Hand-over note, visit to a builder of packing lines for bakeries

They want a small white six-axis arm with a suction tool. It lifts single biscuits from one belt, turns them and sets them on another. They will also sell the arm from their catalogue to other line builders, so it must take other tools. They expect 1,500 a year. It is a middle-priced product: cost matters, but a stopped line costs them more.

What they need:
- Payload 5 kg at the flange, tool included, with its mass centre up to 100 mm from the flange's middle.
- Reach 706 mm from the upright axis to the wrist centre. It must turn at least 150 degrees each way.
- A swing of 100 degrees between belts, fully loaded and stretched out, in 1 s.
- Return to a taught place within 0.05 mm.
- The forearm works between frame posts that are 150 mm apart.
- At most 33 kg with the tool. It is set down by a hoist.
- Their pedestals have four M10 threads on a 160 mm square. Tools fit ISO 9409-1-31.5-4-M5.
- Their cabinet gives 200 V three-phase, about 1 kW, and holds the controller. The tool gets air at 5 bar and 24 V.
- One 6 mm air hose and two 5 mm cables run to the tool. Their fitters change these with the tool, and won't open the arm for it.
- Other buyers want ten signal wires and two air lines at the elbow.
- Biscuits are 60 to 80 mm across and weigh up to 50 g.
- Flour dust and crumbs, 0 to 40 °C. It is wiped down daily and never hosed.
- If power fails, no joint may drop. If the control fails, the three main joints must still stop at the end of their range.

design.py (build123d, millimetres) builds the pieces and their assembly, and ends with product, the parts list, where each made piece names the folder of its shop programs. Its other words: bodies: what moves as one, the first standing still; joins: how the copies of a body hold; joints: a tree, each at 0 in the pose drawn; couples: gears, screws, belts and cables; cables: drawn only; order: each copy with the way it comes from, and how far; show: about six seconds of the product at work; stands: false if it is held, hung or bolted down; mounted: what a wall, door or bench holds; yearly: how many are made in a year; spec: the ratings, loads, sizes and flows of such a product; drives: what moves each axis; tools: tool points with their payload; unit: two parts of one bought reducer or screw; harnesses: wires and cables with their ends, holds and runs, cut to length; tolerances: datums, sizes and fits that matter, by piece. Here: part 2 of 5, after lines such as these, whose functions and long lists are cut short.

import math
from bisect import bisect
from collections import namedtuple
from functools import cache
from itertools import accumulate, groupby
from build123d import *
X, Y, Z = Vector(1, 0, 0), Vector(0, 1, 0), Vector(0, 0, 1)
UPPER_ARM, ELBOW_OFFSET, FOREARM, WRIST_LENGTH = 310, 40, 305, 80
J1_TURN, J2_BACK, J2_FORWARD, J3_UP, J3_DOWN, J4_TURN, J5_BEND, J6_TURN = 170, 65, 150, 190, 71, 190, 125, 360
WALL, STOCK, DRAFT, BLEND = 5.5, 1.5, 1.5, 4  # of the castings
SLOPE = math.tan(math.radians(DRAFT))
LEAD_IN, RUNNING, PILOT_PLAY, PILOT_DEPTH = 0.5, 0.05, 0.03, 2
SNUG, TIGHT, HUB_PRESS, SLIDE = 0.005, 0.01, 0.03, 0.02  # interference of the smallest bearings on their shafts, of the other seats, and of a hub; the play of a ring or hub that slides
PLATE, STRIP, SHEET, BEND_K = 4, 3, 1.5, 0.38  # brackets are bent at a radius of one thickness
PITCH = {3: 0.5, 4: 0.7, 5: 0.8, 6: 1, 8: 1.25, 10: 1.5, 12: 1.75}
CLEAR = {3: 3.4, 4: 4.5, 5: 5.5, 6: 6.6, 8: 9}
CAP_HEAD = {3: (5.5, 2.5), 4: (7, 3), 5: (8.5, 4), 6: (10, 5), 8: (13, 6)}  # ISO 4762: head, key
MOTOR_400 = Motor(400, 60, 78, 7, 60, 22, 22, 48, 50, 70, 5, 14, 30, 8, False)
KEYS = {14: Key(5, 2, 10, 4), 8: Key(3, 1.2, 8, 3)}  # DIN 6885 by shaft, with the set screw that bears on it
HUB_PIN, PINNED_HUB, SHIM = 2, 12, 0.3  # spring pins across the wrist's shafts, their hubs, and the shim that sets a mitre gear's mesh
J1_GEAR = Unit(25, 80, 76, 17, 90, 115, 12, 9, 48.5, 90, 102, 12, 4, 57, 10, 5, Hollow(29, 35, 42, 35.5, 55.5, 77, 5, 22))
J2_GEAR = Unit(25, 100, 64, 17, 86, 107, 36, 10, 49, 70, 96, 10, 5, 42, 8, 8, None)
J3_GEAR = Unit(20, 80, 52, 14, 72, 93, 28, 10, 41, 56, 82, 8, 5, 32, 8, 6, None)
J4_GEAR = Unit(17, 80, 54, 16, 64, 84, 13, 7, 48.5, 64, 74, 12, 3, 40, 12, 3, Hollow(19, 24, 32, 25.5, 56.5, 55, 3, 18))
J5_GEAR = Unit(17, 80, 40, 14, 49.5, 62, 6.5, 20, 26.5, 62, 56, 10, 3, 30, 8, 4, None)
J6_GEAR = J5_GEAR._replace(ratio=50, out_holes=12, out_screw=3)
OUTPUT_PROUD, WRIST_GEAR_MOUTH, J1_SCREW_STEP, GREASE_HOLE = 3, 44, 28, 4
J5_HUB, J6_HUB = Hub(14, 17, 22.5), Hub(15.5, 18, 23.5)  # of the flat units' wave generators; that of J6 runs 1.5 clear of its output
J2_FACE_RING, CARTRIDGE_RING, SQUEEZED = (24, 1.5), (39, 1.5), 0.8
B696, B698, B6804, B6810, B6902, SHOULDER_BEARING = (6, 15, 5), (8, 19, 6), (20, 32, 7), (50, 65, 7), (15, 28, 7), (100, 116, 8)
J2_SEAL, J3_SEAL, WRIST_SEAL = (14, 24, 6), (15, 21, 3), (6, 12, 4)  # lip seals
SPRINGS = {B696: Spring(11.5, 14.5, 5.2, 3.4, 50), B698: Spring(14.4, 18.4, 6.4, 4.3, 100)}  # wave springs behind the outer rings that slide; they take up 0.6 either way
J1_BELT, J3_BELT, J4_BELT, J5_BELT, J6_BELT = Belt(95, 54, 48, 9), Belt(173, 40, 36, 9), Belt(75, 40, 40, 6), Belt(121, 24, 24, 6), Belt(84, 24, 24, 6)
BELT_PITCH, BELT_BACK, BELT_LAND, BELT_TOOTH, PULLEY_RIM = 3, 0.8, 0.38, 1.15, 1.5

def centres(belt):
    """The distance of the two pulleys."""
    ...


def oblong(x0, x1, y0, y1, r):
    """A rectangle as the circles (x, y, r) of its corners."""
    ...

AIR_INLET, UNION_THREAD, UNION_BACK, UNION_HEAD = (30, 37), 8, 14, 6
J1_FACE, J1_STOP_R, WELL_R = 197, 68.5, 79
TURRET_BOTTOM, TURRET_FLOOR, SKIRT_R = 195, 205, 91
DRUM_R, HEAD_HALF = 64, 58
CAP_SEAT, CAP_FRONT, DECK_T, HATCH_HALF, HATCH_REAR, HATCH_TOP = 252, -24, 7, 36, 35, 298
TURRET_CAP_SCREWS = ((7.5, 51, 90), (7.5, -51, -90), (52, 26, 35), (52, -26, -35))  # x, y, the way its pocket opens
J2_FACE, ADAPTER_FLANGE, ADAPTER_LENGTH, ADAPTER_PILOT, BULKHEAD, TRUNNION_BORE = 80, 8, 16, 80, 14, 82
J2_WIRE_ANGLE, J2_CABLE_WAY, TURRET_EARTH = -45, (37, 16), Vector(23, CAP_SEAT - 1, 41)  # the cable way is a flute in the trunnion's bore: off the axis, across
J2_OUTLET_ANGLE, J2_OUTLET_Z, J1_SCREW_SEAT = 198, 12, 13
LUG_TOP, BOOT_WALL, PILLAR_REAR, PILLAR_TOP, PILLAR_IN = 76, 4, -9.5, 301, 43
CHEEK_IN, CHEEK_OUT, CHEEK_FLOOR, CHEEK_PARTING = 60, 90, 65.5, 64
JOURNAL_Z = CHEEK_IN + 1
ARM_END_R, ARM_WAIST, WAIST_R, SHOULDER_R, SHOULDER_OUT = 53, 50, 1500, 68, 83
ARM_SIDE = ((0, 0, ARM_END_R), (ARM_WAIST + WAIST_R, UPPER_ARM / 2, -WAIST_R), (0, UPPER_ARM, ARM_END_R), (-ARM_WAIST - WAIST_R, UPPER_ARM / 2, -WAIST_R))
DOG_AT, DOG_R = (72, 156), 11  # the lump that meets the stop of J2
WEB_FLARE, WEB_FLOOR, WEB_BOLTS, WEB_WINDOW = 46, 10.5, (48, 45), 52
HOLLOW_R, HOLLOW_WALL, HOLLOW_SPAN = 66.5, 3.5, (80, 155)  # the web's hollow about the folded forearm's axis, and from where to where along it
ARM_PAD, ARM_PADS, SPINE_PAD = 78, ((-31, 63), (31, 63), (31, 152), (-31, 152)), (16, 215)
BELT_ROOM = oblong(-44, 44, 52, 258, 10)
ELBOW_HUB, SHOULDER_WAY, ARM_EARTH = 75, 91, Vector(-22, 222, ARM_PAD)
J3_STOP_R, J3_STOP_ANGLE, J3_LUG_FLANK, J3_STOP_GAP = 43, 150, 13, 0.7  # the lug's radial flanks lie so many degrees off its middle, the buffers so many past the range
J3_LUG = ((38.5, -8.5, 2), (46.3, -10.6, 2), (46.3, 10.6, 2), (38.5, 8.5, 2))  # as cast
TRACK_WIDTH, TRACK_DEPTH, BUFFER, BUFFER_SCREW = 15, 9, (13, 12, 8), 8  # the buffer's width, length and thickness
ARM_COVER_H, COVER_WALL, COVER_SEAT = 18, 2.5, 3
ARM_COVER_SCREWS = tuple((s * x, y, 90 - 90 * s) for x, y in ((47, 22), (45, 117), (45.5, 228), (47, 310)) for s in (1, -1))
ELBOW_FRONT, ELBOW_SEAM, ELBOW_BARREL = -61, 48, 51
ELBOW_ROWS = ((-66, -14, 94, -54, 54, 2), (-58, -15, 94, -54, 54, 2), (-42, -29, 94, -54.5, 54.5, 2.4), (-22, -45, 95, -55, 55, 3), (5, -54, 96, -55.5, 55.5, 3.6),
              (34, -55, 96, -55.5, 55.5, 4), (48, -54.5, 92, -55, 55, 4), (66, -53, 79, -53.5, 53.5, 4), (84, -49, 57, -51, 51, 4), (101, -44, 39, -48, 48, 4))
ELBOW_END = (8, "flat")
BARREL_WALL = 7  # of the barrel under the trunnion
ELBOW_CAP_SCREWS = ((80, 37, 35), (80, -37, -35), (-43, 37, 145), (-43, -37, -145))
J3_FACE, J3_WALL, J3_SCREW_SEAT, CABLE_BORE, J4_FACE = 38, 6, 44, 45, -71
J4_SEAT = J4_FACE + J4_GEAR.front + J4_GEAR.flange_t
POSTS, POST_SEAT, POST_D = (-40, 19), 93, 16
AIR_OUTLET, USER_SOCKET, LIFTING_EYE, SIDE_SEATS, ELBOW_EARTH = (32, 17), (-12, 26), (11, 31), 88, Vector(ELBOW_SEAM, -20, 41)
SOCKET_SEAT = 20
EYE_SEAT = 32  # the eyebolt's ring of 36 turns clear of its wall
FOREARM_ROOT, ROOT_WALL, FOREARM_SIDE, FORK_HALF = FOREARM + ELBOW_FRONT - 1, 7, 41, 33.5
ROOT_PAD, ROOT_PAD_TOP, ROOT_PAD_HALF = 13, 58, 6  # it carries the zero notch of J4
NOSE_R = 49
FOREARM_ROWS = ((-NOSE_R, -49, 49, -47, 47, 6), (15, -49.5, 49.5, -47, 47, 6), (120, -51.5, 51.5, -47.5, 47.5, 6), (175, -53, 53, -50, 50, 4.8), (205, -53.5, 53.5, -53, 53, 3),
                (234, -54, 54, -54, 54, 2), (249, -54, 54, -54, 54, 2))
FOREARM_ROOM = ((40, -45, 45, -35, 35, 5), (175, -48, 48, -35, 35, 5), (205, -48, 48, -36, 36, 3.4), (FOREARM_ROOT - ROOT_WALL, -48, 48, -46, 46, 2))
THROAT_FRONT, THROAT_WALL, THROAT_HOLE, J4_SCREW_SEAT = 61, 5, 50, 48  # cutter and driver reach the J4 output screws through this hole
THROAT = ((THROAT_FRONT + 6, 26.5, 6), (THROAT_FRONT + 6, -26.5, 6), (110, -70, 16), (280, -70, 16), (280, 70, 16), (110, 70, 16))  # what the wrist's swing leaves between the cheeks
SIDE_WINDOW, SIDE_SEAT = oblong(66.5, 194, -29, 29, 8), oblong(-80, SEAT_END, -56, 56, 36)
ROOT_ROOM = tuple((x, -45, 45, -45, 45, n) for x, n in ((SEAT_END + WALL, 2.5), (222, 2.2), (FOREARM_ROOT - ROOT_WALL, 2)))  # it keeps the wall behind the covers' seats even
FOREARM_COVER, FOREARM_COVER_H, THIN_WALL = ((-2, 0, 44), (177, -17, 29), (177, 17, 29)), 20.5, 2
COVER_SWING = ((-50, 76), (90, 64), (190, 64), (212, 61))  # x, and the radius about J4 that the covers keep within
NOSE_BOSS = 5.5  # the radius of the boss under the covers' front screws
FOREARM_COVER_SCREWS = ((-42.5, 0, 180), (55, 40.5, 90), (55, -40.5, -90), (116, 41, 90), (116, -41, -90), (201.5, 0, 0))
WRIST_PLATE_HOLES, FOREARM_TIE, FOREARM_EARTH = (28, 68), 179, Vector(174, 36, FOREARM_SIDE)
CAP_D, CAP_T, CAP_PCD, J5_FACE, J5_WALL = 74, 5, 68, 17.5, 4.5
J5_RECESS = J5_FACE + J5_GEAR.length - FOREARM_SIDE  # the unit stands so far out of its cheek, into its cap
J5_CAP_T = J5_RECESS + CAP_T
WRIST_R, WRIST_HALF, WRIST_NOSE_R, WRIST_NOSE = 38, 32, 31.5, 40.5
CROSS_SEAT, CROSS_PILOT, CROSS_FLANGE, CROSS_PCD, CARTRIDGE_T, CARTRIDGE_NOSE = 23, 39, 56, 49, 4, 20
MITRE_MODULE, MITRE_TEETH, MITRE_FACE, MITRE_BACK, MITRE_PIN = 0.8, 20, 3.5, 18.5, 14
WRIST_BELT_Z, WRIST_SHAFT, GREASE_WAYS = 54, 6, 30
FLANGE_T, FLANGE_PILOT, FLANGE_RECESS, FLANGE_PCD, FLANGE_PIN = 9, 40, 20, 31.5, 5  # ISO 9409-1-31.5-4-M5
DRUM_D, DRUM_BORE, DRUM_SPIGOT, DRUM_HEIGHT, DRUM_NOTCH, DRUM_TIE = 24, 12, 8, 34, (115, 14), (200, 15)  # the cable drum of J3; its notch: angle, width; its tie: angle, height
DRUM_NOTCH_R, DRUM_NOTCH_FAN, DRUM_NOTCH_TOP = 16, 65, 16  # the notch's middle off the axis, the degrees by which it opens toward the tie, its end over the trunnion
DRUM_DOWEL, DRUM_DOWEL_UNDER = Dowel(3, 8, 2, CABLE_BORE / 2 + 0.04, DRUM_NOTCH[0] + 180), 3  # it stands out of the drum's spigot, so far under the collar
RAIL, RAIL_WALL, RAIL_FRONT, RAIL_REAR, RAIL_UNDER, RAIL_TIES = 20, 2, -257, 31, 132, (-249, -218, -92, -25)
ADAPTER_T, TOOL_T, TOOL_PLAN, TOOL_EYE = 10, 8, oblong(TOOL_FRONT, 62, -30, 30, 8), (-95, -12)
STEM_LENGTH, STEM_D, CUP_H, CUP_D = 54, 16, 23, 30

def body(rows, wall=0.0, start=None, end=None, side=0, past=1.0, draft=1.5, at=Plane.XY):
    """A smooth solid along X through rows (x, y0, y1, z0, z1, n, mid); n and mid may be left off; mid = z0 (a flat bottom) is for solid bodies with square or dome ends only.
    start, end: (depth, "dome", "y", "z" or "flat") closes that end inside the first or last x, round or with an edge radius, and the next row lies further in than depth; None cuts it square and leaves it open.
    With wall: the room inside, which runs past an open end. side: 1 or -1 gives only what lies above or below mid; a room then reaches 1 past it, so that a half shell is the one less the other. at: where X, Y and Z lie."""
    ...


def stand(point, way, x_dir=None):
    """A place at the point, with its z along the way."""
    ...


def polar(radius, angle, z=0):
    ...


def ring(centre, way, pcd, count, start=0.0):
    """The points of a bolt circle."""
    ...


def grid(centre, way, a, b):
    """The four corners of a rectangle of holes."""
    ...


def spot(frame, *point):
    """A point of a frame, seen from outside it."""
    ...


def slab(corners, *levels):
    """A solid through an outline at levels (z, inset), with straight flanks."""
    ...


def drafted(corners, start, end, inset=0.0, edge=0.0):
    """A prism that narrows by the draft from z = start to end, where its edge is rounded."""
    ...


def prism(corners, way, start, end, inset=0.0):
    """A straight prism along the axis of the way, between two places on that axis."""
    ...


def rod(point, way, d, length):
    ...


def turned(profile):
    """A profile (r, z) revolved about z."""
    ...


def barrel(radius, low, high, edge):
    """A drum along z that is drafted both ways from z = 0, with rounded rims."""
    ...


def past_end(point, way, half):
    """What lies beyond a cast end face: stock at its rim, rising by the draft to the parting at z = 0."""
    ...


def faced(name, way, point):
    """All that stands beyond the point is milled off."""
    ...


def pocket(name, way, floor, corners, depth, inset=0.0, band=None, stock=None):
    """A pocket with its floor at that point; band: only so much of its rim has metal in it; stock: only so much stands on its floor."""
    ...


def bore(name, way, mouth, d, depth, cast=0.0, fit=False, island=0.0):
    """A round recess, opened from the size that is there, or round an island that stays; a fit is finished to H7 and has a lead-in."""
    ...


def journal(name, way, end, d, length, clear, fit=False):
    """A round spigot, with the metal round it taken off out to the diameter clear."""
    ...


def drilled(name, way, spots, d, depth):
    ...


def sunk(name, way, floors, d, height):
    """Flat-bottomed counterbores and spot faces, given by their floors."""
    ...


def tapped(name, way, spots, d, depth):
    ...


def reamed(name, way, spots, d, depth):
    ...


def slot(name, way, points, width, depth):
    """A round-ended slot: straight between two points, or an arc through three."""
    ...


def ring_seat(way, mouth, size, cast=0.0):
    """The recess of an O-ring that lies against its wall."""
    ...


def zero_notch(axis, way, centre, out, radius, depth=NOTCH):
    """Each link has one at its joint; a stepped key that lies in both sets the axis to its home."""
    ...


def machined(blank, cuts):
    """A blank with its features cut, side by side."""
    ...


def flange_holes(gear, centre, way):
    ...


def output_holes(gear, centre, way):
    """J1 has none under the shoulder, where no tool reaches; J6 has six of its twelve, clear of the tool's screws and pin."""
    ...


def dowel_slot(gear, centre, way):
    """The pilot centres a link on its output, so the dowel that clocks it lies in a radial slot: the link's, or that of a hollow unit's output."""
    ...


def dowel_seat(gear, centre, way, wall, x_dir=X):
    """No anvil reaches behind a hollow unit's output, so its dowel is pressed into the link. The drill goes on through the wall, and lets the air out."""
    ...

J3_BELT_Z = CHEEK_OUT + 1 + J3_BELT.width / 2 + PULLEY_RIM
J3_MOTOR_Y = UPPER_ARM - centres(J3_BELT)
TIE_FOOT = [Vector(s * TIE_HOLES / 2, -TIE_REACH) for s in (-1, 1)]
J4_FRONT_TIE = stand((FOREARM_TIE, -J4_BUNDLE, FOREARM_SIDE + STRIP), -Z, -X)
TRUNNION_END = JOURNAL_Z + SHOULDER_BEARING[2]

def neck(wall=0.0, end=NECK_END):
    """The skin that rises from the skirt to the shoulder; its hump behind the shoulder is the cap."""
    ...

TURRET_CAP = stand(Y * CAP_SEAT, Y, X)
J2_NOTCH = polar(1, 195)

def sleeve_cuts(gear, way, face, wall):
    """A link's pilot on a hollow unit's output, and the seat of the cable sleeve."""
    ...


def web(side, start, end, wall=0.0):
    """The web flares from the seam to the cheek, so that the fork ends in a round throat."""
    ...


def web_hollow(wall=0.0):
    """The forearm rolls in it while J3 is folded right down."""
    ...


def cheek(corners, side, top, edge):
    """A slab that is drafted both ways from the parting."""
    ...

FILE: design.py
@cache
def arm_casting(side):
    rim, dog = CHEEK_OUT + STOCK, polar(*DOG_AT)
    blends = [polar(SHOULDER_R + 8.2, DOG_AT[1] + turn) for turn in (-15, 15)]
    with BuildPart() as arm:
        add(cheek(ARM_SIDE, side, rim, 0))
        add(cheek([(0, 0, SHOULDER_R), (blends[0].X, blends[0].Y, -8), (dog.X, dog.Y, DOG_R), (blends[1].X, blends[1].Y, -8)], side, SHOULDER_OUT, 9))
        add(web(side, -STOCK, CHEEK_IN + 1) - web_hollow())
        with BuildPart(mode=Mode.SUBTRACT):  # the room under the cover and in the web, less its bosses
            if side > 0:
                add(drafted(ARM_SIDE, rim, CHEEK_FLOOR, WALL, 3))
                add(drafted([(0, UPPER_ARM, ARM_END_R + 1)], CHEEK_IN, ELBOW_HUB, edge=3), mode=Mode.SUBTRACT)
                add(drafted([(0, 0, SHOULDER_R - 5)], CHEEK_IN, SHOULDER_OUT - 2, edge=3), mode=Mode.SUBTRACT)
                add([drafted([(x, y, 6.5)], CHEEK_IN, ARM_PAD + 1) for x, y, *_ in (SPINE_PAD, ARM_EARTH)], mode=Mode.SUBTRACT)
            else:
                add(drafted(BELT_ROOM, -rim, -CHEEK_FLOOR, edge=3))
                add(drafted([(0, 205, 3), (0, 262, 3)], -CHEEK_IN, -ARM_PAD, edge=1.5), mode=Mode.SUBTRACT)  # rib
            add(web(side, WEB_FLOOR + (side > 0), CHEEK_FLOOR + 4, WALL) - web_hollow(HOLLOW_WALL))  # the near floor has stock for the screws' seats
            for x, y in ARM_PADS[1 + side:]:
                add(drafted([(x, y, 7), (1.6 * x, y, 7)], side * WEB_FLOOR, side * (ARM_PAD + 1)), mode=Mode.SUBTRACT)
            for x, y, _ in ARM_COVER_SCREWS:
                add(drafted([(x, y, 6), (1.2 * x, y, 6)], side * CHEEK_IN, side * (rim + 1)), mode=Mode.SUBTRACT)
        if side > 0:
            add(drafted([(0, 0, 52)], CHEEK_IN, ELBOW_HUB - 1, edge=3), mode=Mode.SUBTRACT)
            add(drafted([(0, UPPER_ARM, 27)], CHEEK_IN, ELBOW_HUB - WALL, edge=3), mode=Mode.SUBTRACT)
        else:
            add(drafted([(0, 0, J2_GEAR.body / 2)], -CHEEK_IN, PILOT_DEPTH + STOCK - J2_FACE, edge=3), mode=Mode.SUBTRACT)
            add(drafted([(0, UPPER_ARM, J3_GEAR.flange / 2 - 1)], -CHEEK_IN, STOCK - J3_SEAT, edge=3), mode=Mode.SUBTRACT)
            add(drafted([(0, J3_MOTOR_Y, WEB_WINDOW / 2 - 2)], STOCK, WALL - WEB_FLOOR, edge=2), mode=Mode.SUBTRACT)
    return arm.part


J3_SEAT = J3_FACE + J3_GEAR.front + J3_GEAR.flange_t
J3_AXIS, J3_BEARING_Z = Y * UPPER_ARM, CHEEK_OUT - J3_SEAL[2] - 0.5
J2_OUTPUT_SCREWS = output_holes(J2_GEAR, -Z * J2_FACE, Z)
J3_FLANGE_SCREWS = flange_holes(J3_GEAR, J3_AXIS - Z * J3_SEAT, Z)
WEB_SCREWS = grid(Y * J3_MOTOR_Y, Z, *WEB_BOLTS)
J3_PLATE_SCREWS = [Vector(x, y, -ARM_PAD) for x, y in ARM_PADS]
SPINE_SCREWS = [Vector(x, y, ARM_PAD) for x, y in (*ARM_PADS[2:], SPINE_PAD)]
J2_GREASE, J3_GREASE = [-Z * CHEEK_OUT], ring(J3_AXIS - Z * CHEEK_OUT, Z, 49, 2)
TRACK_ENDS = [J3_STOP_ANGLE + s * (turn + J3_LUG_FLANK + J3_STOP_GAP) for s, turn in ((-1, J3_UP), (1, J3_DOWN))]
BUFFERS = [stand(J3_AXIS + polar(J3_STOP_R, angle, CHEEK_IN + TRACK_DEPTH - BUFFER[2]), Z, polar(s, angle)) for s, angle in zip((-1, 1), TRACK_ENDS)]
BUFFER_SCREWS = [spot(place, 0, BUFFER_SCREW, BUFFER[2] + WALL) for place in BUFFERS]


def buffer_seat(place):
    """It backs the buffer, and leaves it room to spread."""
    half = TRACK_WIDTH / 2 + 0.2
    corners = [(*tuple(spot(place, x, y))[:2], r) for x, y, r in oblong(-half, half, -4, BUFFER[1], 3)]
    return pocket("seat of a buffer", -Z, Z * (CHEEK_IN + TRACK_DEPTH), corners, TRACK_DEPTH)


DRIVE_ARM_CUTS = [
    faced("cover seat", -Z, -Z * CHEEK_OUT),
    pocket("seat of the motor plate", -Z, -Z * ARM_PAD, oblong(-38.5, 38.5, 54, 161, 5.5), 2, band=16),
    tapped("motor plate screws", -Z, J3_PLATE_SCREWS, 4, 9),
    tapped("cover screws", -Z, [(x, y, -CHEEK_OUT) for x, y, _ in ARM_COVER_SCREWS], 4, 8.5),
    tapped("grease inlet and outlet of J3", -Z, J3_GREASE, 3, 12),
    tapped("grease inlet of J2", -Z, J2_GREASE, 5, CHEEK_OUT - J2_FACE + 1),
    faced("seam of the web", Z, (0, 0, 0)),
    bore("window for the encoder", Z, Y * J3_MOTOR_Y, WEB_WINDOW, WEB_FLOOR + 2),
    tapped("web screws", Z, WEB_SCREWS, 6, WEB_FLOOR + 3.5),
    bore("bell of J2", Z, -Z * CHEEK_IN, J2_GEAR.body + 3, J2_FACE - PILOT_DEPTH - CHEEK_IN, J2_GEAR.body - 8),
    bore("floor of the bell", Z, -Z * (J2_FACE - PILOT_DEPTH - STOCK), J2_GEAR.body, STOCK),
    bore("pilot of the J2 output", Z, -Z * (J2_FACE - PILOT_DEPTH), J2_GEAR.out, PILOT_DEPTH, fit=True),
    drilled("J2 output screws", Z, J2_OUTPUT_SCREWS, CLEAR[8], CHEEK_OUT - J2_FACE + 0.5),
    ring_seat(Z, -Z * J2_FACE, J2_FACE_RING),
    zero_notch("J2", Z, -Z * CHEEK_IN, J2_NOTCH, SHOULDER_R - 1),
    zero_notch("J3", Z, J3_AXIS - Z * CHEEK_IN, X, ARM_END_R - 0.5),
    bore("bell of J3", Z, J3_AXIS - Z * CHEEK_IN, J3_GEAR.flange + 1, J3_SEAT - CHEEK_IN, J3_GEAR.flange - 10),
    bore("seat of J3", Z, J3_AXIS - Z * (J3_SEAT - STOCK), J3_GEAR.flange - 2, STOCK),
    bore("pilot of J3", Z, J3_AXIS - Z * J3_SEAT, J3_GEAR.tail, 3.5, fit=True),
    bore("seat of the input bearing", Z, J3_AXIS - Z * (J3_SEAT + 3.5), B6902[1] - TIGHT, J3_BEARING_Z - J3_SEAT - 3.5, fit=True),
    bore("seat of the lip seal", Z, J3_AXIS - Z * J3_BEARING_Z, J3_SEAL[1], J3_SEAL[2] + 1, fit=True),
    tapped("J3 flange screws", Z, J3_FLANGE_SCREWS, 5, CHEEK_OUT - J3_SEAT + 2),
]
SUPPORT_ARM_CUTS = [  # its two bearings locate it, and the web screws clamp it where they put it
    faced("cover seat", Z, Z * CHEEK_OUT),
    sunk("seats of harness spine and earth lug", Z, [*SPINE_SCREWS, ARM_EARTH], 15, 2),
    tapped("earth screw", Z, [ARM_EARTH], 4, 8.5),
    tapped("harness spine screws", Z, SPINE_SCREWS, 3, 8),
    tapped("cover screws", Z, [(x, y, CHEEK_OUT) for x, y, _ in ARM_COVER_SCREWS], 4, 8.5),
    sunk("seats of the web screws", Z, [p + Z * WEB_FLOOR for p in WEB_SCREWS], 11, 2),
    sunk("seats of the buffer screws", Z, BUFFER_SCREWS, 7, 2),
    drilled("buffer screws", Z, BUFFER_SCREWS, CLEAR[3], WALL + 1),
    bore("cable way of J3", Z, J3_AXIS + Z * ELBOW_HUB, B6810[1] - 5, WALL + 3, fit=True),
    faced("seam of the web", -Z, (0, 0, 0)),
    bore("window for the encoder", -Z, Y * J3_MOTOR_Y, WEB_WINDOW, WEB_FLOOR + 2),
    drilled("web screws", -Z, WEB_SCREWS, CLEAR[6], WEB_FLOOR + 1),
    bore("room for the shoulder bracket", -Z, Z * CHEEK_IN, SHOULDER_BEARING[1] - 5, ELBOW_HUB + 1 - CHEEK_IN, SHOULDER_WAY),
    bore("cable way of J2", -Z, Z * (ELBOW_HUB - 1), SHOULDER_WAY, SHOULDER_OUT - ELBOW_HUB),
    bore("seat of the shoulder bearing", -Z, Z * CHEEK_IN, SHOULDER_BEARING[1] + SLIDE, TRUNNION_END - CHEEK_IN + 0.5, SHOULDER_BEARING[1] - 5, True),
    bore("seat of the elbow bearing", -Z, J3_AXIS + Z * CHEEK_IN, B6810[1] + SLIDE, B6810[2] + 1.5, B6810[1] - 5, True),
    slot("track of the J3 stop", -Z, [J3_AXIS + polar(J3_STOP_R, angle, CHEEK_IN) for angle in (TRACK_ENDS[0], sum(TRACK_ENDS) / 2, TRACK_ENDS[1])], TRACK_WIDTH, TRACK_DEPTH),
    *(buffer_seat(place) for place in BUFFERS),
]


def make_drive_arm():
    return machined(arm_casting(-1), DRIVE_ARM_CUTS)


def make_support_arm():
    return machined(arm_casting(1), SUPPORT_ARM_CUTS)


# ---- Elbow casing
@cache
def elbow_loft(wall=0.0):
    return body(ELBOW_ROWS, wall, end=ELBOW_END)


J4_AXIS, ELBOW_TRUNNION = Y * ELBOW_OFFSET, JOURNAL_Z + B6810[2]
ELBOW_CAP = stand(X * ELBOW_SEAM, X)
J3_STOP = polar(J3_STOP_R, J3_STOP_ANGLE, HEAD_HALF)
POST_FEET = [Vector(x, POST_SEAT) for x in POSTS]
USER_SEAT = Vector(USER_SOCKET[0], SIDE_SEATS, USER_SOCKET[1])  # beside the rail, so that a straight plug passes it
# The arm is slung by two eyebolts DIN 580 M8, with J2 15 degrees back and J3 50 down: its mass centre then lies under them, 30 mm inside the foot's edge.
EYE_SEATS = [Vector(LIFTING_EYE[0], SIDE_SEATS, s * LIFTING_EYE[1]) for s in (-1, 1)]
AIR_OUTLETS = [Vector(AIR_OUTLET[0], POST_SEAT, s * AIR_OUTLET[1]) for s in (-1, 1)]


@cache
def elbow_skin():
    with BuildPart() as elbow:
        add(elbow_loft())
        add(barrel(ELBOW_BARREL, -HEAD_HALF, HEAD_HALF, 1.5))
        fillet(elbow.edges(Select.NEW), BLEND / 2)
        add(drafted([(0, 0, B6810[0] / 2 + 2)], HEAD_HALF - 1, ELBOW_TRUNNION + STOCK))
        add(drafted(J3_LUG, HEAD_HALF - WALL, ELBOW_TRUNNION + STOCK, -SLOPE * (ELBOW_TRUNNION - HEAD_HALF + WALL)), rotation=(0, 0, J3_STOP_ANGLE))
        add(drafted([(0, 0, J3_GEAR.body / 2)], -HEAD_HALF, -J3_FACE - PILOT_DEPTH - STOCK, edge=3), mode=Mode.SUBTRACT)
        add(past_end(X * ELBOW_FRONT, -X, HEAD_HALF), mode=Mode.SUBTRACT)
        add(past_end(X * ELBOW_SEAM, X, HEAD_HALF), mode=Mode.SUBTRACT)
    return elbow.part


@cache
def elbow_core():
    """The room in the elbow, with prints through the J4 bore, the trunnion and the open back."""
    bell, pilot = J4_GEAR.flange / 2 - 1, J4_GEAR.tail / 2 - 2
    with BuildPart() as core:
        add(elbow_loft(WALL))
        room, end = ELBOW_BARREL - BARREL_WALL, HEAD_HALF - BARREL_WALL  # the wall follows the barrel into its near corner
        add(turned([(0, 0), (room, 0), (room - SLOPE * end, end, BLEND), (0, end)]))
        add(rod(X * (J4_SEAT + 10), -X, 300, 60), mode=Mode.SUBTRACT)  # bulkhead of J4
        add(rod(Z * (J3_WALL + STOCK - J3_FACE), -Z, J3_GEAR.body + 14, 40), mode=Mode.SUBTRACT)  # hub of J3
        add(prism(oblong(-11, 11, POSTS[0] - 12, POSTS[1] + 11, 8), Y, POST_SEAT - 9, POST_SEAT + 9), mode=Mode.SUBTRACT)  # pad of the posts
        add(prism([(p.Z, p.X, 8) for p in AIR_OUTLETS], Y, POST_SEAT - 8, POST_SEAT + 9), mode=Mode.SUBTRACT)
        add([prism([(p.Z, p.X, 10), (1.4 * p.Z, p.X, 10)], Y, SIDE_SEATS - depth, POST_SEAT + 9) for p, depth in zip((USER_SEAT, *EYE_SEATS), (8, 13, 13))], mode=Mode.SUBTRACT)
        add(prism([(p.Z, p.X, EYE_SEAT / 2 + 4) for p in EYE_SEATS], Y, SIDE_SEATS - WALL, POST_SEAT + 9), mode=Mode.SUBTRACT)  # pad of the eyebolts' seats
        add(prism([(z, USER_SEAT.X, SOCKET_SEAT / 2 + 4) for z in (0, USER_SEAT.Z)], Y, SIDE_SEATS - WALL, POST_SEAT + 9), mode=Mode.SUBTRACT)  # pad of the user socket's seat
        add(rod(J3_STOP, -Z, 26, 13), mode=Mode.SUBTRACT)  # pad under the lug
        for y, z, angle in (*ELBOW_CAP_SCREWS, (ELBOW_EARTH.Y, ELBOW_EARTH.Z, 90)):
            out = polar(12, angle)
            add(prism([(y, z, 6.5), (y + out.X, z + out.Y, 9)], X, ELBOW_SEAM - 15, ELBOW_SEAM + 4), mode=Mode.SUBTRACT)
        add(stand(J4_AXIS, X) * turned([(0, -90), (bell, -88), (bell, J4_SEAT - STOCK), (pilot, J4_SEAT - STOCK), (pilot, J4_SEAT + 14), (0, J4_SEAT + 14)]))
        add(turned([(0, 30), (CABLE_BORE / 2 - STOCK, 30), (CABLE_BORE / 2 - STOCK, ELBOW_TRUNNION + STOCK), (CABLE_BORE / 2 - 3, 90), (0, 90)]))
    return core.part


@cache
def elbow_casting():
    return elbow_skin() - elbow_core()


J3_OUTPUT_SCREWS = output_holes(J3_GEAR, -Z * J3_FACE, Z)
J4_FLANGE_SCREWS = flange_holes(J4_GEAR, J4_AXIS + X * J4_SEAT, X)

ELBOW_CUTS = [
    faced("cap seat", X, X * ELBOW_SEAM),
    sunk("relief for the cap's gate", X, [(ELBOW_SEAM - 0.5, -58.2)], 12, 1),
    tapped("cap screws and earth screw", X, [*((ELBOW_SEAM, y, z) for y, z, _ in ELBOW_CAP_SCREWS), ELBOW_EARTH], 4, 8.5),
    faced("front rim", -X, X * ELBOW_FRONT),
    bore("seat of J4", -X, J4_AXIS + X * ELBOW_FRONT, J4_GEAR.flange + 2, J4_SEAT - ELBOW_FRONT, J4_GEAR.tail - 4),
    bore("pilot of J4", -X, J4_AXIS + X * J4_SEAT, J4_GEAR.tail, 30, J4_GEAR.tail - 4, True),
    tapped("J4 flange screws", -X, J4_FLANGE_SCREWS, 3, 11.5),
    zero_notch("J4", -X, J4_AXIS + X * ELBOW_FRONT, Y, 53),
    bore("bell of J3", -Z, -Z * HEAD_HALF, J3_GEAR.body + 3, HEAD_HALF - J3_FACE - PILOT_DEPTH, J3_GEAR.body - 8),
    bore("floor of the bell", -Z, -Z * (J3_FACE + PILOT_DEPTH + STOCK), J3_GEAR.body, STOCK),
    bore("pilot of the J3 output", -Z, -Z * (J3_FACE + PILOT_DEPTH), J3_GEAR.out, PILOT_DEPTH, fit=True),
    drilled("J3 output screws", -Z, J3_OUTPUT_SCREWS, CLEAR[6], J3_WALL + STOCK + 0.5),
    dowel_slot(J3_GEAR, -Z * J3_FACE, -Z),
    zero_notch("J3", -Z, -Z * HEAD_HALF, X, ELBOW_BARREL - 3),
    faced("end of the trunnion", Z, Z * ELBOW_TRUNNION),
    journal("trunnion", Z, Z * ELBOW_TRUNNION, B6810[0] + TIGHT, B6810[2], 60, True),
    bore("cable way", Z, Z * ELBOW_TRUNNION, CABLE_BORE, 24, CABLE_BORE - 2 * STOCK, True),
    slot("notch for the drum's dowel", Z, [polar(DRUM_DOWEL.radius + r, DRUM_DOWEL.angle, ELBOW_TRUNNION) for r in (-1, 3.5)], DRUM_DOWEL.d + 0.1, DRUM_DOWEL_UNDER + 2),
    bore("seat of the J3 output screws", Z, Z * (J3_WALL + STOCK - J3_FACE), J3_SCREW_SEAT, STOCK),
    *(slot("flank of the lug", Z, [spot(Rot(0, 0, J3_STOP_ANGLE + s * J3_LUG_FLANK), J3_STOP_R + x, s * 4.5, ELBOW_TRUNNION) for x in (-8, 8)], 9, ELBOW_TRUNNION - HEAD_HALF - 1) for s in (-1, 1)),
    sunk("seats of the posts", Y, POST_FEET, POST_D + 2, 5),
    sunk("seat of the user socket", Y, [USER_SEAT], SOCKET_SEAT, 9),
    sunk("seats of the eyebolts", Y, EYE_SEATS, EYE_SEAT, 9),
    tapped("eyebolts", Y, EYE_SEATS, 8, 16),
    tapped("rail screws", Y, POST_FEET, 5, 12.5),
    tapped("user socket", Y, [USER_SEAT], 12, 12),
    sunk("seats of the air outlets", Y, AIR_OUTLETS, 15, 5),
    tapped("air outlets", Y, AIR_OUTLETS, UNION_THREAD, 12),
]


def make_elbow_casing():
    return machined(elbow_casting(), ELBOW_CUTS)


# ---- Forearm
J4_OUTPUT = X * (FOREARM + J4_FACE)


@cache
def forearm_skin():
    with BuildPart() as forearm:
        add(body(FOREARM_ROWS, start=(NOSE_R, "z")))
        add([drafted(oblong(FOREARM_ROOT - ROOT_PAD, FOREARM_ROOT + 8, 46, ROOT_PAD_TOP, 3), 0, side * ROOT_PAD_HALF, edge=1.5) for side in (1, -1)])
        for side in (1, -1):
            add(drafted([(*FOREARM_COVER_SCREWS[0][:2], NOSE_BOSS)], 0, side * (FOREARM_SIDE + STOCK)))
            add(drafted(SIDE_SEAT, side * 60, side * (FOREARM_SIDE + STOCK), 1), mode=Mode.SUBTRACT)
        add(past_end(X * FOREARM_ROOT, X, HEAD_HALF), mode=Mode.SUBTRACT)
    return forearm.part


@cache
def forearm_cores():
    """The motors' room, with prints through both windows and the throat; and the gap of the fork."""
    with BuildPart() as room:
        add(body(FOREARM_ROOM))
        add(body(ROOT_ROOM, start=(3, "flat")))
        add(prism(THROAT, Z, -60, 60, THROAT_WALL), mode=Mode.INTERSECT)
        add(rod(X * THROAT_FRONT, X, THROAT_HOLE, 2 * THROAT_WALL))
        add(rod(J4_OUTPUT - X * (ROOT_WALL + STOCK), X, J4_GEAR.body + 14, 20), mode=Mode.SUBTRACT)  # hub of J4
        add(slab(SIDE_WINDOW, (-65, 1.5), (-FOREARM_SIDE - STOCK, 0), (FOREARM_SIDE + STOCK, 0), (65, 1.5)))
    with BuildPart() as gap:
        add(slab(oblong(-75, 100, -70, 70, 6), (-FORK_HALF, 1.5), (0, 0), (FORK_HALF, 1.5)))
        add(prism(THROAT, Z, -60, 60), mode=Mode.SUBTRACT)
    return room.part, gap.part


@cache
def forearm_casting():
    return forearm_skin() - forearm_cores()


J4_OUTPUT_SCREWS = output_holes(J4_GEAR, J4_OUTPUT, X)


def cap_screws(side):
    return ring(Z * (side * FOREARM_SIDE), Z, CAP_PCD, 6, 30)


def wrist_plate_screws(side):
    return grid((centres(J6_BELT if side > 0 else J5_BELT), 0, side * FOREARM_SIDE), Z, *WRIST_PLATE_HOLES)


def forearm_side_cuts(side):
    way, cover = Z * side, [Vector(x, y, side * FOREARM_SIDE) for x, y, _ in FOREARM_COVER_SCREWS]
    return [pocket("cover seat", way, way * FOREARM_SIDE, SIDE_SEAT, 18, stock=STOCK),
            sunk("relief for the cover's gate", way, [(84, -49 * side, side * (FOREARM_SIDE - 0.5))], 12, 1),
            tapped("bearing cap screws", way, cap_screws(side), 3, 11),
            tapped("motor plate screws", way, wrist_plate_screws(side), 3, 9),
            tapped("cover screws in the cheek", way, [p for p in cover if p.X < THROAT_FRONT], 3, 9.5),
            tapped("blind cover screws", way, [p for p in cover if p.X > THROAT_FRONT], 3, 7)]


FOREARM_CUTS = [
    *forearm_side_cuts(1),
    tapped("tie bracket screws", Z, [spot(J4_FRONT_TIE, p + Z * STRIP) for p in TIE_FOOT], 3, 11.5),
    tapped("earth screw", Z, [FOREARM_EARTH], 4, 12),
    zero_notch("J5", Z, Z * FOREARM_SIDE, Y, NOSE_R - 2, FOREARM_SIDE - FORK_HALF + 0.5),
    *forearm_side_cuts(-1),
    bore("both cheeks, in line", -Z, -Z * FOREARM_SIDE, J5_GEAR.flange, 2 * FOREARM_SIDE + 0.5, fit=True),
    faced("root", X, X * FOREARM_ROOT),
    bore("bell of J4", X, X * FOREARM_ROOT, J4_GEAR.body + 2, FOREARM_ROOT - J4_OUTPUT.X - PILOT_DEPTH),
    *sleeve_cuts(J4_GEAR, X, J4_OUTPUT, ROOT_WALL),
    drilled("J4 output screws", X, J4_OUTPUT_SCREWS, CLEAR[3], ROOT_WALL + STOCK + 0.5),
    dowel_seat(J4_GEAR, J4_OUTPUT, X, ROOT_WALL, -Y),
    zero_notch("J4", X, X * FOREARM_ROOT, Y, ROOT_PAD_TOP - 2),
    sunk("seat of the J4 output screws", -X, [J4_OUTPUT - X * ROOT_WALL], J4_SCREW_SEAT, STOCK + 0.5),
]


def make_forearm():
    return machined(forearm_casting(), FOREARM_CUTS)


# ---- Wrist housing
@cache
def wrist_casting():
    with BuildPart() as wrist:
        add(barrel(WRIST_R, -WRIST_HALF - STOCK, WRIST_HALF + STOCK, 2))
        add(stand((0, 0, 0), -X) * turned([(0, 0), (WRIST_NOSE_R, 0), (WRIST_NOSE_R, WRIST_NOSE + 5), (0, WRIST_NOSE + 5)]))
        add(past_end(-X * WRIST_NOSE, -X, WRIST_NOSE_R), mode=Mode.SUBTRACT)
        add(drafted([(0, 0, J5_GEAR.flange / 2 - 0.5)], -WRIST_HALF - STOCK, -J5_FACE - 2 * STOCK, edge=3), mode=Mode.SUBTRACT)
        add(drafted([(0, 0, CROSS_PILOT / 2 - 1)], WRIST_HALF + STOCK, J5_WALL + STOCK - J5_FACE, edge=3), mode=Mode.SUBTRACT)
    return wrist.part


J5_OUTPUT_SCREWS = output_holes(J5_GEAR, -Z * J5_FACE, Z)
CROSS_SCREWS = ring(Z * CROSS_SEAT, Z, CROSS_PCD, 4, 45)
J6_FLANGE_SCREWS = flange_holes(J6_GEAR, -X * WRIST_NOSE, X)
WRIST_GREASE = [Vector(WRIST_R - 2, 0, 5)]  # the grease goes past the mitre gears and through J6, and leaves in the middle of the flange
WRIST_CUTS = [
    faced("near side", Z, Z * WRIST_HALF),
    bore("seat of the cross cartridge", Z, Z * WRIST_HALF, CROSS_FLANGE + 1, WRIST_HALF - CROSS_SEAT, CROSS_PILOT - 4),
    bore("gear room", Z, Z * CROSS_SEAT, CROSS_PILOT, CROSS_SEAT + J5_FACE - J5_WALL, fit=True),
    tapped("cross cartridge screws", Z, CROSS_SCREWS, 3, 7),
    ring_seat(Z, Z * CROSS_SEAT, CARTRIDGE_RING, CROSS_PILOT),
    zero_notch("J5", Z, Z * WRIST_HALF, Y, WRIST_R - 2),
    faced("far side", -Z, -Z * WRIST_HALF),
    bore("bell of J5", -Z, -Z * WRIST_HALF, J5_GEAR.flange + 2, WRIST_HALF - J5_FACE - STOCK),
    bore("pilot of the J5 output", -Z, -Z * (J5_FACE + STOCK), J5_GEAR.out, STOCK, fit=True),
    drilled("J5 output screws", -Z, J5_OUTPUT_SCREWS, CLEAR[4], J5_WALL + 1),
    faced("nose", -X, -X * WRIST_NOSE),
    bore("pilot of the J6 cartridge", -X, -X * WRIST_NOSE, CARTRIDGE_NOSE, WRIST_NOSE - 15, fit=True),
    tapped("J6 flange screws", -X, J6_FLANGE_SCREWS, 3, 7),
    ring_seat(-X, -X * WRIST_NOSE, CARTRIDGE_RING),
    drilled("grease ways to J6", -X, ring(-X * WRIST_NOSE, X, GREASE_WAYS, 2), GREASE_HOLE, WRIST_NOSE - 9),
    zero_notch("J6", -X, -X * WRIST_NOSE, Z, WRIST_NOSE_R),  # its gauge sits on the flange's pin hole
    sunk("seat of the grease plug", X, WRIST_GREASE, 11, 3),
    tapped("grease inlet", X, WRIST_GREASE, 5, WRIST_R - CROSS_PILOT / 2 - 3),
]


def make_wrist_housing():
    return machined(wrist_casting(), WRIST_CUTS)


# ---- Moulded covers. Each stands on its rim at z = 0; its screws lie in pockets that open to the edge.
# The rims are bedded on sealant, which is not drawn
Shell = namedtuple("Shell", "outside room")


def crowned(corners, height, wall=0.0):
    """A cover's skin, or with wall the room under it: a steep flank, a round shoulder and a shallow crown."""
    shoulder, crown = height - 5 - wall * 0.8, height - wall
    with BuildPart() as skin:
        add(slab(corners, (0, wall), (shoulder, wall + shoulder * 0.07), (crown, 22 + wall * 0.1)))
        fillet(skin.edges().filter_by_position(Axis.Z, shoulder - 0.01, shoulder + 0.01), 10 - wall)
        fillet(skin.faces().sort_by(Axis.Z)[-1].edges(), 40 - wall)
    return skin.part


def screwed_shell(skin, room, screws, size, wall, height):
    """A skin less its screw pockets and holes, and its room less the bosses round them."""
    radius = CAP_HEAD[size][0] / 2 + 0.6
    pockets = [[(x, y, radius), (x + polar(14, a).X, y + polar(14, a).Y, radius + 1.5)] for x, y, a in screws]
    with BuildPart() as outside:
        add(skin)
        add([slab(p, (COVER_SEAT, 0), (height, -SLOPE * height)) for p in pockets], mode=Mode.SUBTRACT)
        add([rod((x, y, -1), Z, CLEAR[size], COVER_SEAT + 2) for x, y, _ in screws], mode=Mode.SUBTRACT)
    with BuildPart() as inside:
        add(room)
        add([slab(p, (-1, -0.8 * wall), (height, -0.8 * wall - SLOPE * height)) for p in pockets], mode=Mode.SUBTRACT)
    return Shell(outside.part, inside.part)


def above(solid, place, front=-200):
    """What a skin has above a cap's seat and behind its front, in the cap's coordinates."""
    return (place.inverse() * solid) & Solid.make_box(400, 400, 200, Plane((front, -200, 0)))


@cache
def arm_cover_shell():
    rim = [(x, y, r - SLOPE * (CHEEK_OUT - CHEEK_PARTING)) for x, y, r in ARM_SIDE]
    return screwed_shell(crowned(rim, ARM_COVER_H), crowned(rim, ARM_COVER_H, COVER_WALL), ARM_COVER_SCREWS, 4, COVER_WALL, ARM_COVER_H + 1)


def forearm_cover_skin(wall=0.0):
    """Behind the nose its shoulders are rounded off about the axis of J4, so that the folded forearm rolls clear of the upper arm."""
    points = [(x, r - wall) for x, r in COVER_SWING]
    with BuildPart() as skin:
        add(crowned(FOREARM_COVER, FOREARM_COVER_H, wall))
        with BuildSketch(Plane.XY.offset(-FOREARM_SIDE)) as half:
            with BuildLine():
                FilletPolyline(points, radius=150)
                Polyline(points[-1], (points[-1][0], 0), (points[0][0], 0), points[0])
            make_face()
        revolve(half.sketch, Axis(-Z * FOREARM_SIDE, X), mode=Mode.INTERSECT)
        fillet(skin.edges(Select.NEW), 7 - wall)
    return skin.part


@cache
def forearm_cover_shell():
    return screwed_shell(forearm_cover_skin(), forearm_cover_skin(THIN_WALL), FOREARM_COVER_SCREWS, 3, THIN_WALL, FOREARM_COVER_H + 1)


@cache
def turret_cap_shell():
    """Its front corners are notched for the pillars."""
    outside, room = screwed_shell(above(neck(), TURRET_CAP, CAP_FRONT + 0.6), above(neck(COVER_WALL), TURRET_CAP, CAP_FRONT + 0.6), TURRET_CAP_SCREWS, 4, COVER_WALL, 60)
    notch = drafted(oblong(2 * CAP_FRONT, PILLAR_REAR + 2, -70, 70, 3), 0, PILLAR_TOP - CAP_SEAT + 0.7, edge=1.5)
    return Shell(outside, room + (notch & outside))


@cache
def elbow_cap_shell():
    return screwed_shell(above(elbow_loft(), ELBOW_CAP), above(elbow_loft(COVER_WALL), ELBOW_CAP), ELBOW_CAP_SCREWS, 4, COVER_WALL, 60)


def hollowed(shell):
    with BuildPart() as cover:
        add(shell.outside)
        add(shell.room, mode=Mode.SUBTRACT)
    return cover.part


def make_arm_cover():
    return hollowed(arm_cover_shell())


def make_forearm_cover():
    return hollowed(forearm_cover_shell())


def make_turret_cap():
    return hollowed(turret_cap_shell())


def make_elbow_cap():
    return hollowed(elbow_cap_shell())


# ---- Turned pieces: profiles (r, z, chamfer) unless they stand outside
def pilot(d):
    """The radius of a spigot for a bore of that size."""
    return (d - PILOT_PLAY) / 2


def seat_radius(bearing):
    """The radius of a bore into which that bearing is pressed."""
    return (bearing[1] - TIGHT) / 2


# The J2 adapter stands on the motor's face.
ADAPTER_STEP, SEAL_Z = ADAPTER_LENGTH - ADAPTER_FLANGE, 4
J2_ADAPTER = [(MOTOR_400.pilot / 2, 0, LEAD_IN), (pilot(ADAPTER_PILOT), 0, LEAD_IN), (pilot(ADAPTER_PILOT), ADAPTER_STEP), (J2_GEAR.flange / 2 - 0.5, ADAPTER_STEP, LEAD_IN),
              (J2_GEAR.flange / 2 - 0.5, ADAPTER_LENGTH, LEAD_IN), (J2_GEAR.tail / 2, ADAPTER_LENGTH, LEAD_IN), (J2_GEAR.tail / 2, ADAPTER_LENGTH - 3.2), (10, ADAPTER_LENGTH - 3.2),
              (10, SEAL_Z + J2_SEAL[2]), (J2_SEAL[1] / 2, SEAL_Z + J2_SEAL[2]), (J2_SEAL[1] / 2, 3, LEAD_IN), (MOTOR_400.pilot / 2, 3)]
J2_ADAPTER_CUTS = [tapped("motor screws", -Z, ring((0, 0, 0), Z, MOTOR_400.pcd, 4, 45 - J2_WIRE_ANGLE), 5, 8.5),
                   drilled("flange screws", -Z, flange_holes(J2_GEAR, Z * ADAPTER_STEP, Z), CLEAR[5], ADAPTER_FLANGE + 0.5)]
# The grease of J2 goes in at the output, passes the wave generator, and leaves behind it through the adapter's rim.
J2_OUTLET_WAY, SUMP_R = polar(1, -J2_OUTLET_ANGLE), J2_GEAR.tail / 2 - 4.5
J2_OUTLET = J2_OUTLET_WAY * (J2_GEAR.flange / 2 - 0.5) + Z * J2_OUTLET_Z
J2_ADAPTER_HOLES = [drilled("sump of the grease outlet", Z, [J2_OUTLET_WAY * SUMP_R + Z * (ADAPTER_LENGTH - 3.2)], 8, 3.5),
                    drilled("grease outlet", J2_OUTLET_WAY, [J2_OUTLET], 3, J2_GEAR.flange / 2 - SUMP_R), tapped("plug of the grease outlet", J2_OUTLET_WAY, [J2_OUTLET], 5, 8)]


def make_j2_adapter():
    return machined(turned(J2_ADAPTER), J2_ADAPTER_CUTS + J2_ADAPTER_HOLES)


def sleeve_profile(gear, wall):
    """It lines the spinning bore of a hollow unit; its collar lies on the output face, at z = 0."""
    r, end, collar = gear.hollow.bore / 2 - 1, -gear.length - gear.hollow.post - 4, gear.hollow.shaft / 2 + 2
    return [(r - 1.5, end, 0.6), (r, end, 0.3), (r, 0), (collar, 0), (collar, 1.8), (r + 0.04, 1.8), (r + 0.04, wall + 1, 0.4), (r - 1.5, wall + 1, 0.6)]


J1_SLEEVE, J4_SLEEVE = sleeve_profile(J1_GEAR, TURRET_FLOOR - J1_FACE), sleeve_profile(J4_GEAR, ROOT_WALL)


def make_j1_sleeve():
    return turned(J1_SLEEVE)


def make_j4_sleeve():
    return turned(J4_SLEEVE)


# The cable drum stands on the end of the elbow's trunnion. The harness rises through its notch, is tied to it, and winds round it in a loose turn as J3 lifts.
# Acetal shrinks in the cold and creeps, so a dowel in a notch of the trunnion takes the harness's pull; the bearing's ring shuts that dowel in.
J3_DRUM = [(DRUM_BORE / 2, -DRUM_SPIGOT, 0.5), (CABLE_BORE / 2 + 0.04, -DRUM_SPIGOT, 0.5), (CABLE_BORE / 2 + 0.04, 0), (CABLE_BORE / 2 + 2, 0), (CABLE_BORE / 2 + 2, 2, 0.5),
           (DRUM_D / 2, 2), (DRUM_D / 2, DRUM_HEIGHT, 1), (DRUM_BORE / 2, DRUM_HEIGHT, 0.5)]
DRUM_NOTCH_CORNERS = [polar(k * DRUM_NOTCH_R, DRUM_NOTCH[0] + turn) for k, turn in ((1, 0), (2, 0), (2, DRUM_NOTCH_FAN))]
J3_DRUM_CUTS = [pocket("notch for the harness", -Z, Z * DRUM_NOTCH_TOP, [(p.X, p.Y, DRUM_NOTCH[1] / 2) for p in DRUM_NOTCH_CORNERS], DRUM_SPIGOT + DRUM_NOTCH_TOP)]
DRUM_DOWEL_WAY = polar(1, DRUM_DOWEL.angle)
DRUM_DOWEL_SEAT = stand(DRUM_DOWEL_WAY * DRUM_DOWEL.radius - Z * DRUM_DOWEL_UNDER, DRUM_DOWEL_WAY, Z)
J3_DRUM_HOLES = [drilled("eyes for the tie", polar(1, DRUM_TIE[0]), [polar(DRUM_D / 2, DRUM_TIE[0], DRUM_TIE[1] + z) for z in (-6, 6)], 4, (DRUM_D - DRUM_BORE) / 2 + 1),
                 drilled("dowel", DRUM_DOWEL_WAY, [DRUM_DOWEL_SEAT.position], DRUM_DOWEL.d - 0.1, DRUM_DOWEL.length - DRUM_DOWEL.proud),
                 drilled("vent of the dowel", DRUM_DOWEL_WAY, [DRUM_DOWEL_SEAT.position], 2, (CABLE_BORE - DRUM_BORE) / 2 + 1)]


def make_j3_cable_drum():
    return machined(turned(J3_DRUM), J3_DRUM_CUTS + J3_DRUM_HOLES)


def key_plan(shaft):
    key = KEYS[shaft]
    return [(0, s * (key.length - key.width) / 2, key.width / 2) for s in (-1, 1)]


# The J3 input shaft is measured from the unit's output face.
J3_CAM_END, J3_COLLAR, J3_PULLEY_STEP = 1 - J3_GEAR.length, J3_FACE + B6902[2] - J3_BEARING_Z, J3_FACE - CHEEK_OUT - 1
J3_SHAFT_END, J3_KEYS = J3_PULLEY_STEP - J3_BELT.width - 2 * PULLEY_RIM - 0.5, (J3_CAM_END + 7, J3_FACE - J3_BELT_Z)
J3_SEATS = (B6902[0] + TIGHT) / 2, (14 + HUB_PRESS) / 2, (B698[0] + TIGHT) / 2  # ground: input bearing and seal, wave generator, pilot bearing
J3_SHAFT = [(0, J3_SHAFT_END), (pilot(14), J3_SHAFT_END, LEAD_IN), (pilot(14), J3_PULLEY_STEP), (J3_SEATS[0], J3_PULLEY_STEP, 0.2), (J3_SEATS[0], J3_COLLAR), (9, J3_COLLAR),
            (9, J3_CAM_END), (J3_SEATS[1], J3_CAM_END), (J3_SEATS[1], -J3_GEAR.out_t - 2, LEAD_IN), (5.2, -J3_GEAR.out_t - 2), (5.2, -J3_GEAR.out_t), (J3_SEATS[2], -J3_GEAR.out_t),
            (J3_SEATS[2], B698[2] - J3_GEAR.out_t, LEAD_IN), (0, B698[2] - J3_GEAR.out_t)]
J3_SHAFT_CUTS = [slot("keyseat DIN 6885", X, [(7, 0, z + end) for _, end, _ in key_plan(14)], KEYS[14].width, KEYS[14].width - KEYS[14].proud) for z in J3_KEYS]


def make_j3_input_shaft():
    return machined(turned(J3_SHAFT), J3_SHAFT_CUTS)


# The wrist's shafts: from, to, and the places of the two pins.
J5_SHAFT = (J5_FACE - WRIST_BELT_Z - 4, B696[2] - J5_GEAR.out_t - 0.5, (J5_FACE - WRIST_BELT_Z, -J5_HUB.pin))
CROSS_SHAFT = (7, WRIST_BELT_Z + 4, (MITRE_PIN, WRIST_BELT_Z))
J6_SHAFT = (7, WRIST_LENGTH - FLANGE_T - J6_HUB.top, (MITRE_PIN, WRIST_LENGTH - FLANGE_T - J6_HUB.pin))


def shaft_profile(shaft):
    r = (WRIST_SHAFT + SNUG) / 2
    return [(0, shaft[0]), (r, shaft[0], LEAD_IN), (r, shaft[1], LEAD_IN), (0, shaft[1])]


def pin_holes(shaft):
    return [drilled("pin holes", X, [(WRIST_SHAFT / 2 + 0.3, 0, z) for z in shaft[2]], HUB_PIN, WRIST_SHAFT + 1)]


def make_j5_input_shaft():
    return machined(turned(shaft_profile(J5_SHAFT)), pin_holes(J5_SHAFT))


def make_cross_shaft():
    return machined(turned(shaft_profile(CROSS_SHAFT)), pin_holes(CROSS_SHAFT))


def make_j6_input_shaft():
    return machined(turned(shaft_profile(J6_SHAFT)), pin_holes(J6_SHAFT))


# Both bearing caps stand on the forearm's side.
SEAL_SHOULDER, J5_BEARING_Z = WRIST_SEAL[1] / 2 - 1, J5_FACE + J5_HUB.back - FOREARM_SIDE
J5_CAP = [(SEAL_SHOULDER, 0), (CAP_D / 2, 0, 0.3), (CAP_D / 2, J5_CAP_T, LEAD_IN), (SEAL_SHOULDER, J5_CAP_T)]
J5_GREASE = ring(Z * J5_CAP_T, Z, 34, 2, 90)
J5_CAP_CUTS = [bore("seat of the unit", -Z, (0, 0, 0), J5_GEAR.flange, J5_RECESS, fit=True, island=CARTRIDGE_NOSE),
               bore("seat of the bearing", -Z, (0, 0, 0), B696[1] - TIGHT, J5_BEARING_Z + B696[2], fit=True),
               bore("seat of the lip seal", -Z, Z * (J5_CAP_T - WRIST_SEAL[2]), WRIST_SEAL[1], WRIST_SEAL[2] + 0.5, fit=True),
               tapped("J5 flange screws, grease inlet and outlet", -Z, [*flange_holes(J5_GEAR, Z * J5_RECESS, Z), *(p - Z * CAP_T for p in J5_GREASE)], 3, CAP_T + 1.5)]
J5_CAP_HOLES = [drilled("cap screws", Z, ring(Z * J5_CAP_T, Z, CAP_PCD, 6, 30), CLEAR[3], J5_CAP_T + 0.5)]
SUPPORT_CAP_CUTS = [drilled("cap screws", Z, ring(Z * CAP_T, Z, CAP_PCD, 6, 30), CLEAR[3], CAP_T + 0.5)]
SUPPORT_BEARING_Z = CAP_T - 1.5 - B6804[2]
SUPPORT_CAP = [(seat_radius(B6804), -5, LEAD_IN), (pilot(J5_GEAR.flange), -5, LEAD_IN), (pilot(J5_GEAR.flange), 0), (CAP_D / 2, 0, 0.3), (CAP_D / 2, CAP_T, LEAD_IN),
               (B6804[1] / 2 - 1.5, CAP_T), (B6804[1] / 2 - 1.5, CAP_T - 1.2), (seat_radius(B6804), CAP_T - 1.2)]


def make_j5_bearing_cap():
    return machined(turned(J5_CAP), J5_CAP_CUTS + J5_CAP_HOLES)


def make_support_cap():
    return machined(turned(SUPPORT_CAP), SUPPORT_CAP_CUTS)


SPRUNG_SEAT = B696[2] + SPRINGS[B696].fitted


def cartridge_bore(end, shoulder):
    """The two bearing seats of a cartridge, from its outer end back to the mitre gear. The outer bearing slides on a spring, which draws the gear onto its shim."""
    slides, r, width = (B696[1] + SLIDE) / 2, seat_radius(B696), B696[2]
    return [(slides, end, 0.3), (slides, end - SPRUNG_SEAT), (shoulder, end - SPRUNG_SEAT), (shoulder, MITRE_BACK + width), (r, MITRE_BACK + width), (r, MITRE_BACK, 0.3)]


# Both cartridges are measured from the wrist centre.
CROSS_END, CROSS_TOP, J6_TOP, J6_END = WRIST_BELT_Z - 6, CROSS_SEAT + CARTRIDGE_T, WRIST_NOSE + CARTRIDGE_T, WRIST_LENGTH - FLANGE_T - J6_HUB.back

CROSS_CARTRIDGE = [(CARTRIDGE_NOSE / 2, MITRE_BACK), (CARTRIDGE_NOSE / 2, CROSS_SEAT - 3), (pilot(CROSS_PILOT), CROSS_SEAT - 3, LEAD_IN), (pilot(CROSS_PILOT), CROSS_SEAT),
                   (CROSS_FLANGE / 2, CROSS_SEAT, 0.3), (CROSS_FLANGE / 2, CROSS_TOP, 0.3), (11.3, CROSS_TOP), (11.3, FOREARM_SIDE + SUPPORT_BEARING_Z),
                   ((B6804[0] + TIGHT) / 2, FOREARM_SIDE + SUPPORT_BEARING_Z), ((B6804[0] + TIGHT) / 2, CROSS_END, LEAD_IN), *cartridge_bore(CROSS_END, SEAL_SHOULDER)]
CROSS_CARTRIDGE_CUTS = [drilled("flange screws", Z, [p + Z * CARTRIDGE_T for p in CROSS_SCREWS], CLEAR[3], CARTRIDGE_T + 0.5),
                        bore("seat of the lip seal", Z, Z * (CROSS_END - SPRUNG_SEAT), WRIST_SEAL[1], WRIST_SEAL[2] + 0.5, fit=True)]
J6_CARTRIDGE = [(pilot(CARTRIDGE_NOSE), MITRE_BACK, LEAD_IN), (pilot(CARTRIDGE_NOSE), WRIST_NOSE), (WRIST_NOSE_R, WRIST_NOSE, 0.3), (WRIST_NOSE_R, J6_TOP, LEAD_IN),
                (pilot(WRIST_GEAR_MOUTH), J6_TOP), (pilot(WRIST_GEAR_MOUTH), J6_TOP + 1, 0.3), (CARTRIDGE_NOSE / 2, J6_TOP + 1), (CARTRIDGE_NOSE / 2, J6_END, 0.3),
                *cartridge_bore(J6_END, B696[1] / 2 - 1.5)]
J6_CARTRIDGE_CUTS = [drilled("flange screws", Z, flange_holes(J6_GEAR, Z * J6_TOP, Z), CLEAR[3], CARTRIDGE_T + 0.5),
                     drilled("grease ways", Z, ring(Z * (J6_TOP + 1), Z, GREASE_WAYS, 2), GREASE_HOLE, CARTRIDGE_T + 1.5)]


def make_cross_cartridge():
    return machined(turned(CROSS_CARTRIDGE), CROSS_CARTRIDGE_CUTS)


def make_j6_cartridge():
    return machined(turned(J6_CARTRIDGE), J6_CARTRIDGE_CUTS)


# The tool flange stands on the J6 output; its face is ISO 9409-1-31.5-4-M5.
FLANGE_RIM, FLANGE_SINK = J6_GEAR.out / 2 + 2, 3.5
TOOL_FLANGE = [(6, 0), (J6_GEAR.out / 2, 0), (J6_GEAR.out / 2, -PILOT_DEPTH, 0.3), (FLANGE_RIM, -PILOT_DEPTH, 0.3), (FLANGE_RIM, 3, 0.3), (FLANGE_PILOT / 2, 3),
               (FLANGE_PILOT / 2, FLANGE_T, 0.3), (FLANGE_RECESS / 2, FLANGE_T, LEAD_IN), (FLANGE_RECESS / 2, FLANGE_T - 5), (6, FLANGE_T - 5)]
TOOL_SCREWS, TOOL_PIN = ring((0, 0, 0), Z, FLANGE_PCD, 4, 45), X * (FLANGE_PCD / 2)
TOOL_FLANGE_CUTS = [sunk("heads of the output screws", Z, output_holes(J6_GEAR, Z * (FLANGE_T - FLANGE_SINK), Z), 5.8, FLANGE_SINK),
                    drilled("output screws", Z, output_holes(J6_GEAR, Z * (FLANGE_T - FLANGE_SINK), Z), CLEAR[3], FLANGE_T - FLANGE_SINK + 0.5),
                    tapped("tool screws", Z, [p + Z * FLANGE_T for p in TOOL_SCREWS], 5, FLANGE_T + 2),
                    reamed("pin hole", Z, [TOOL_PIN + Z * FLANGE_T], FLANGE_PIN, 5.5),
                    dowel_slot(J6_GEAR, (0, 0, 0), -Z)]


def make_tool_flange():
    return machined(turned(TOOL_FLANGE), TOOL_FLANGE_CUTS)


TOOL_ADAPTER = [(6, -ADAPTER_T), (25, -ADAPTER_T, LEAD_IN), (25, 0, 1), (pilot(FLANGE_RECESS), 0), (pilot(FLANGE_RECESS), 4, LEAD_IN), (6, 4)]
TOOL_ADAPTER_CUTS = [drilled("tool screws", -Z, [p - Z * ADAPTER_T for p in TOOL_SCREWS], CLEAR[5], ADAPTER_T + 0.5),
                     reamed("pin hole", -Z, [-TOOL_PIN - Z * ADAPTER_T], FLANGE_PIN + RUNNING, ADAPTER_T + 1)]


def make_tool_adapter():
    return machined(turned(TOOL_ADAPTER), TOOL_ADAPTER_CUTS)


def stud_profile(d, length, inside):
    """A threaded end under z = 0, with its relief."""
    root = d / 2 - 0.8 * PITCH[d]
    return [(inside, -length), (d / 2, -length, 0.8 * PITCH[d]), (d / 2, -2 * PITCH[d]), (root, -2 * PITCH[d]), (root, 0)]


STUD, POST_H = (8, 10), RAIL_UNDER - POST_SEAT
RAIL_POST = [(CLEAR[5] / 2, 0), (POST_D / 2, 0, LEAD_IN), (POST_D / 2, POST_H, LEAD_IN), (CLEAR[5] / 2, POST_H)]
CUP_STEM = [*stud_profile(*STUD, 1.5), (STEM_D / 2, 0, LEAD_IN), (STEM_D / 2, STEM_LENGTH - 18, 1), (5, STEM_LENGTH - 18), (5, STEM_LENGTH, LEAD_IN), (1.5, STEM_LENGTH)]
CUP_STEM_CUTS = [tapped("suction cup", Z, [Z * STEM_LENGTH], 5, 8)]
STEM_FLATS = [slot("flat for a spanner of 14", way, [way * (STEM_D / 2) + Vector(0, y, 8) for y in (-5, 5)], 7, 1) for way in (X, -X)]


def make_rail_post():
    return turned(RAIL_POST)


def make_cup_stem():
    return machined(turned(CUP_STEM), CUP_STEM_CUTS + STEM_FLATS)
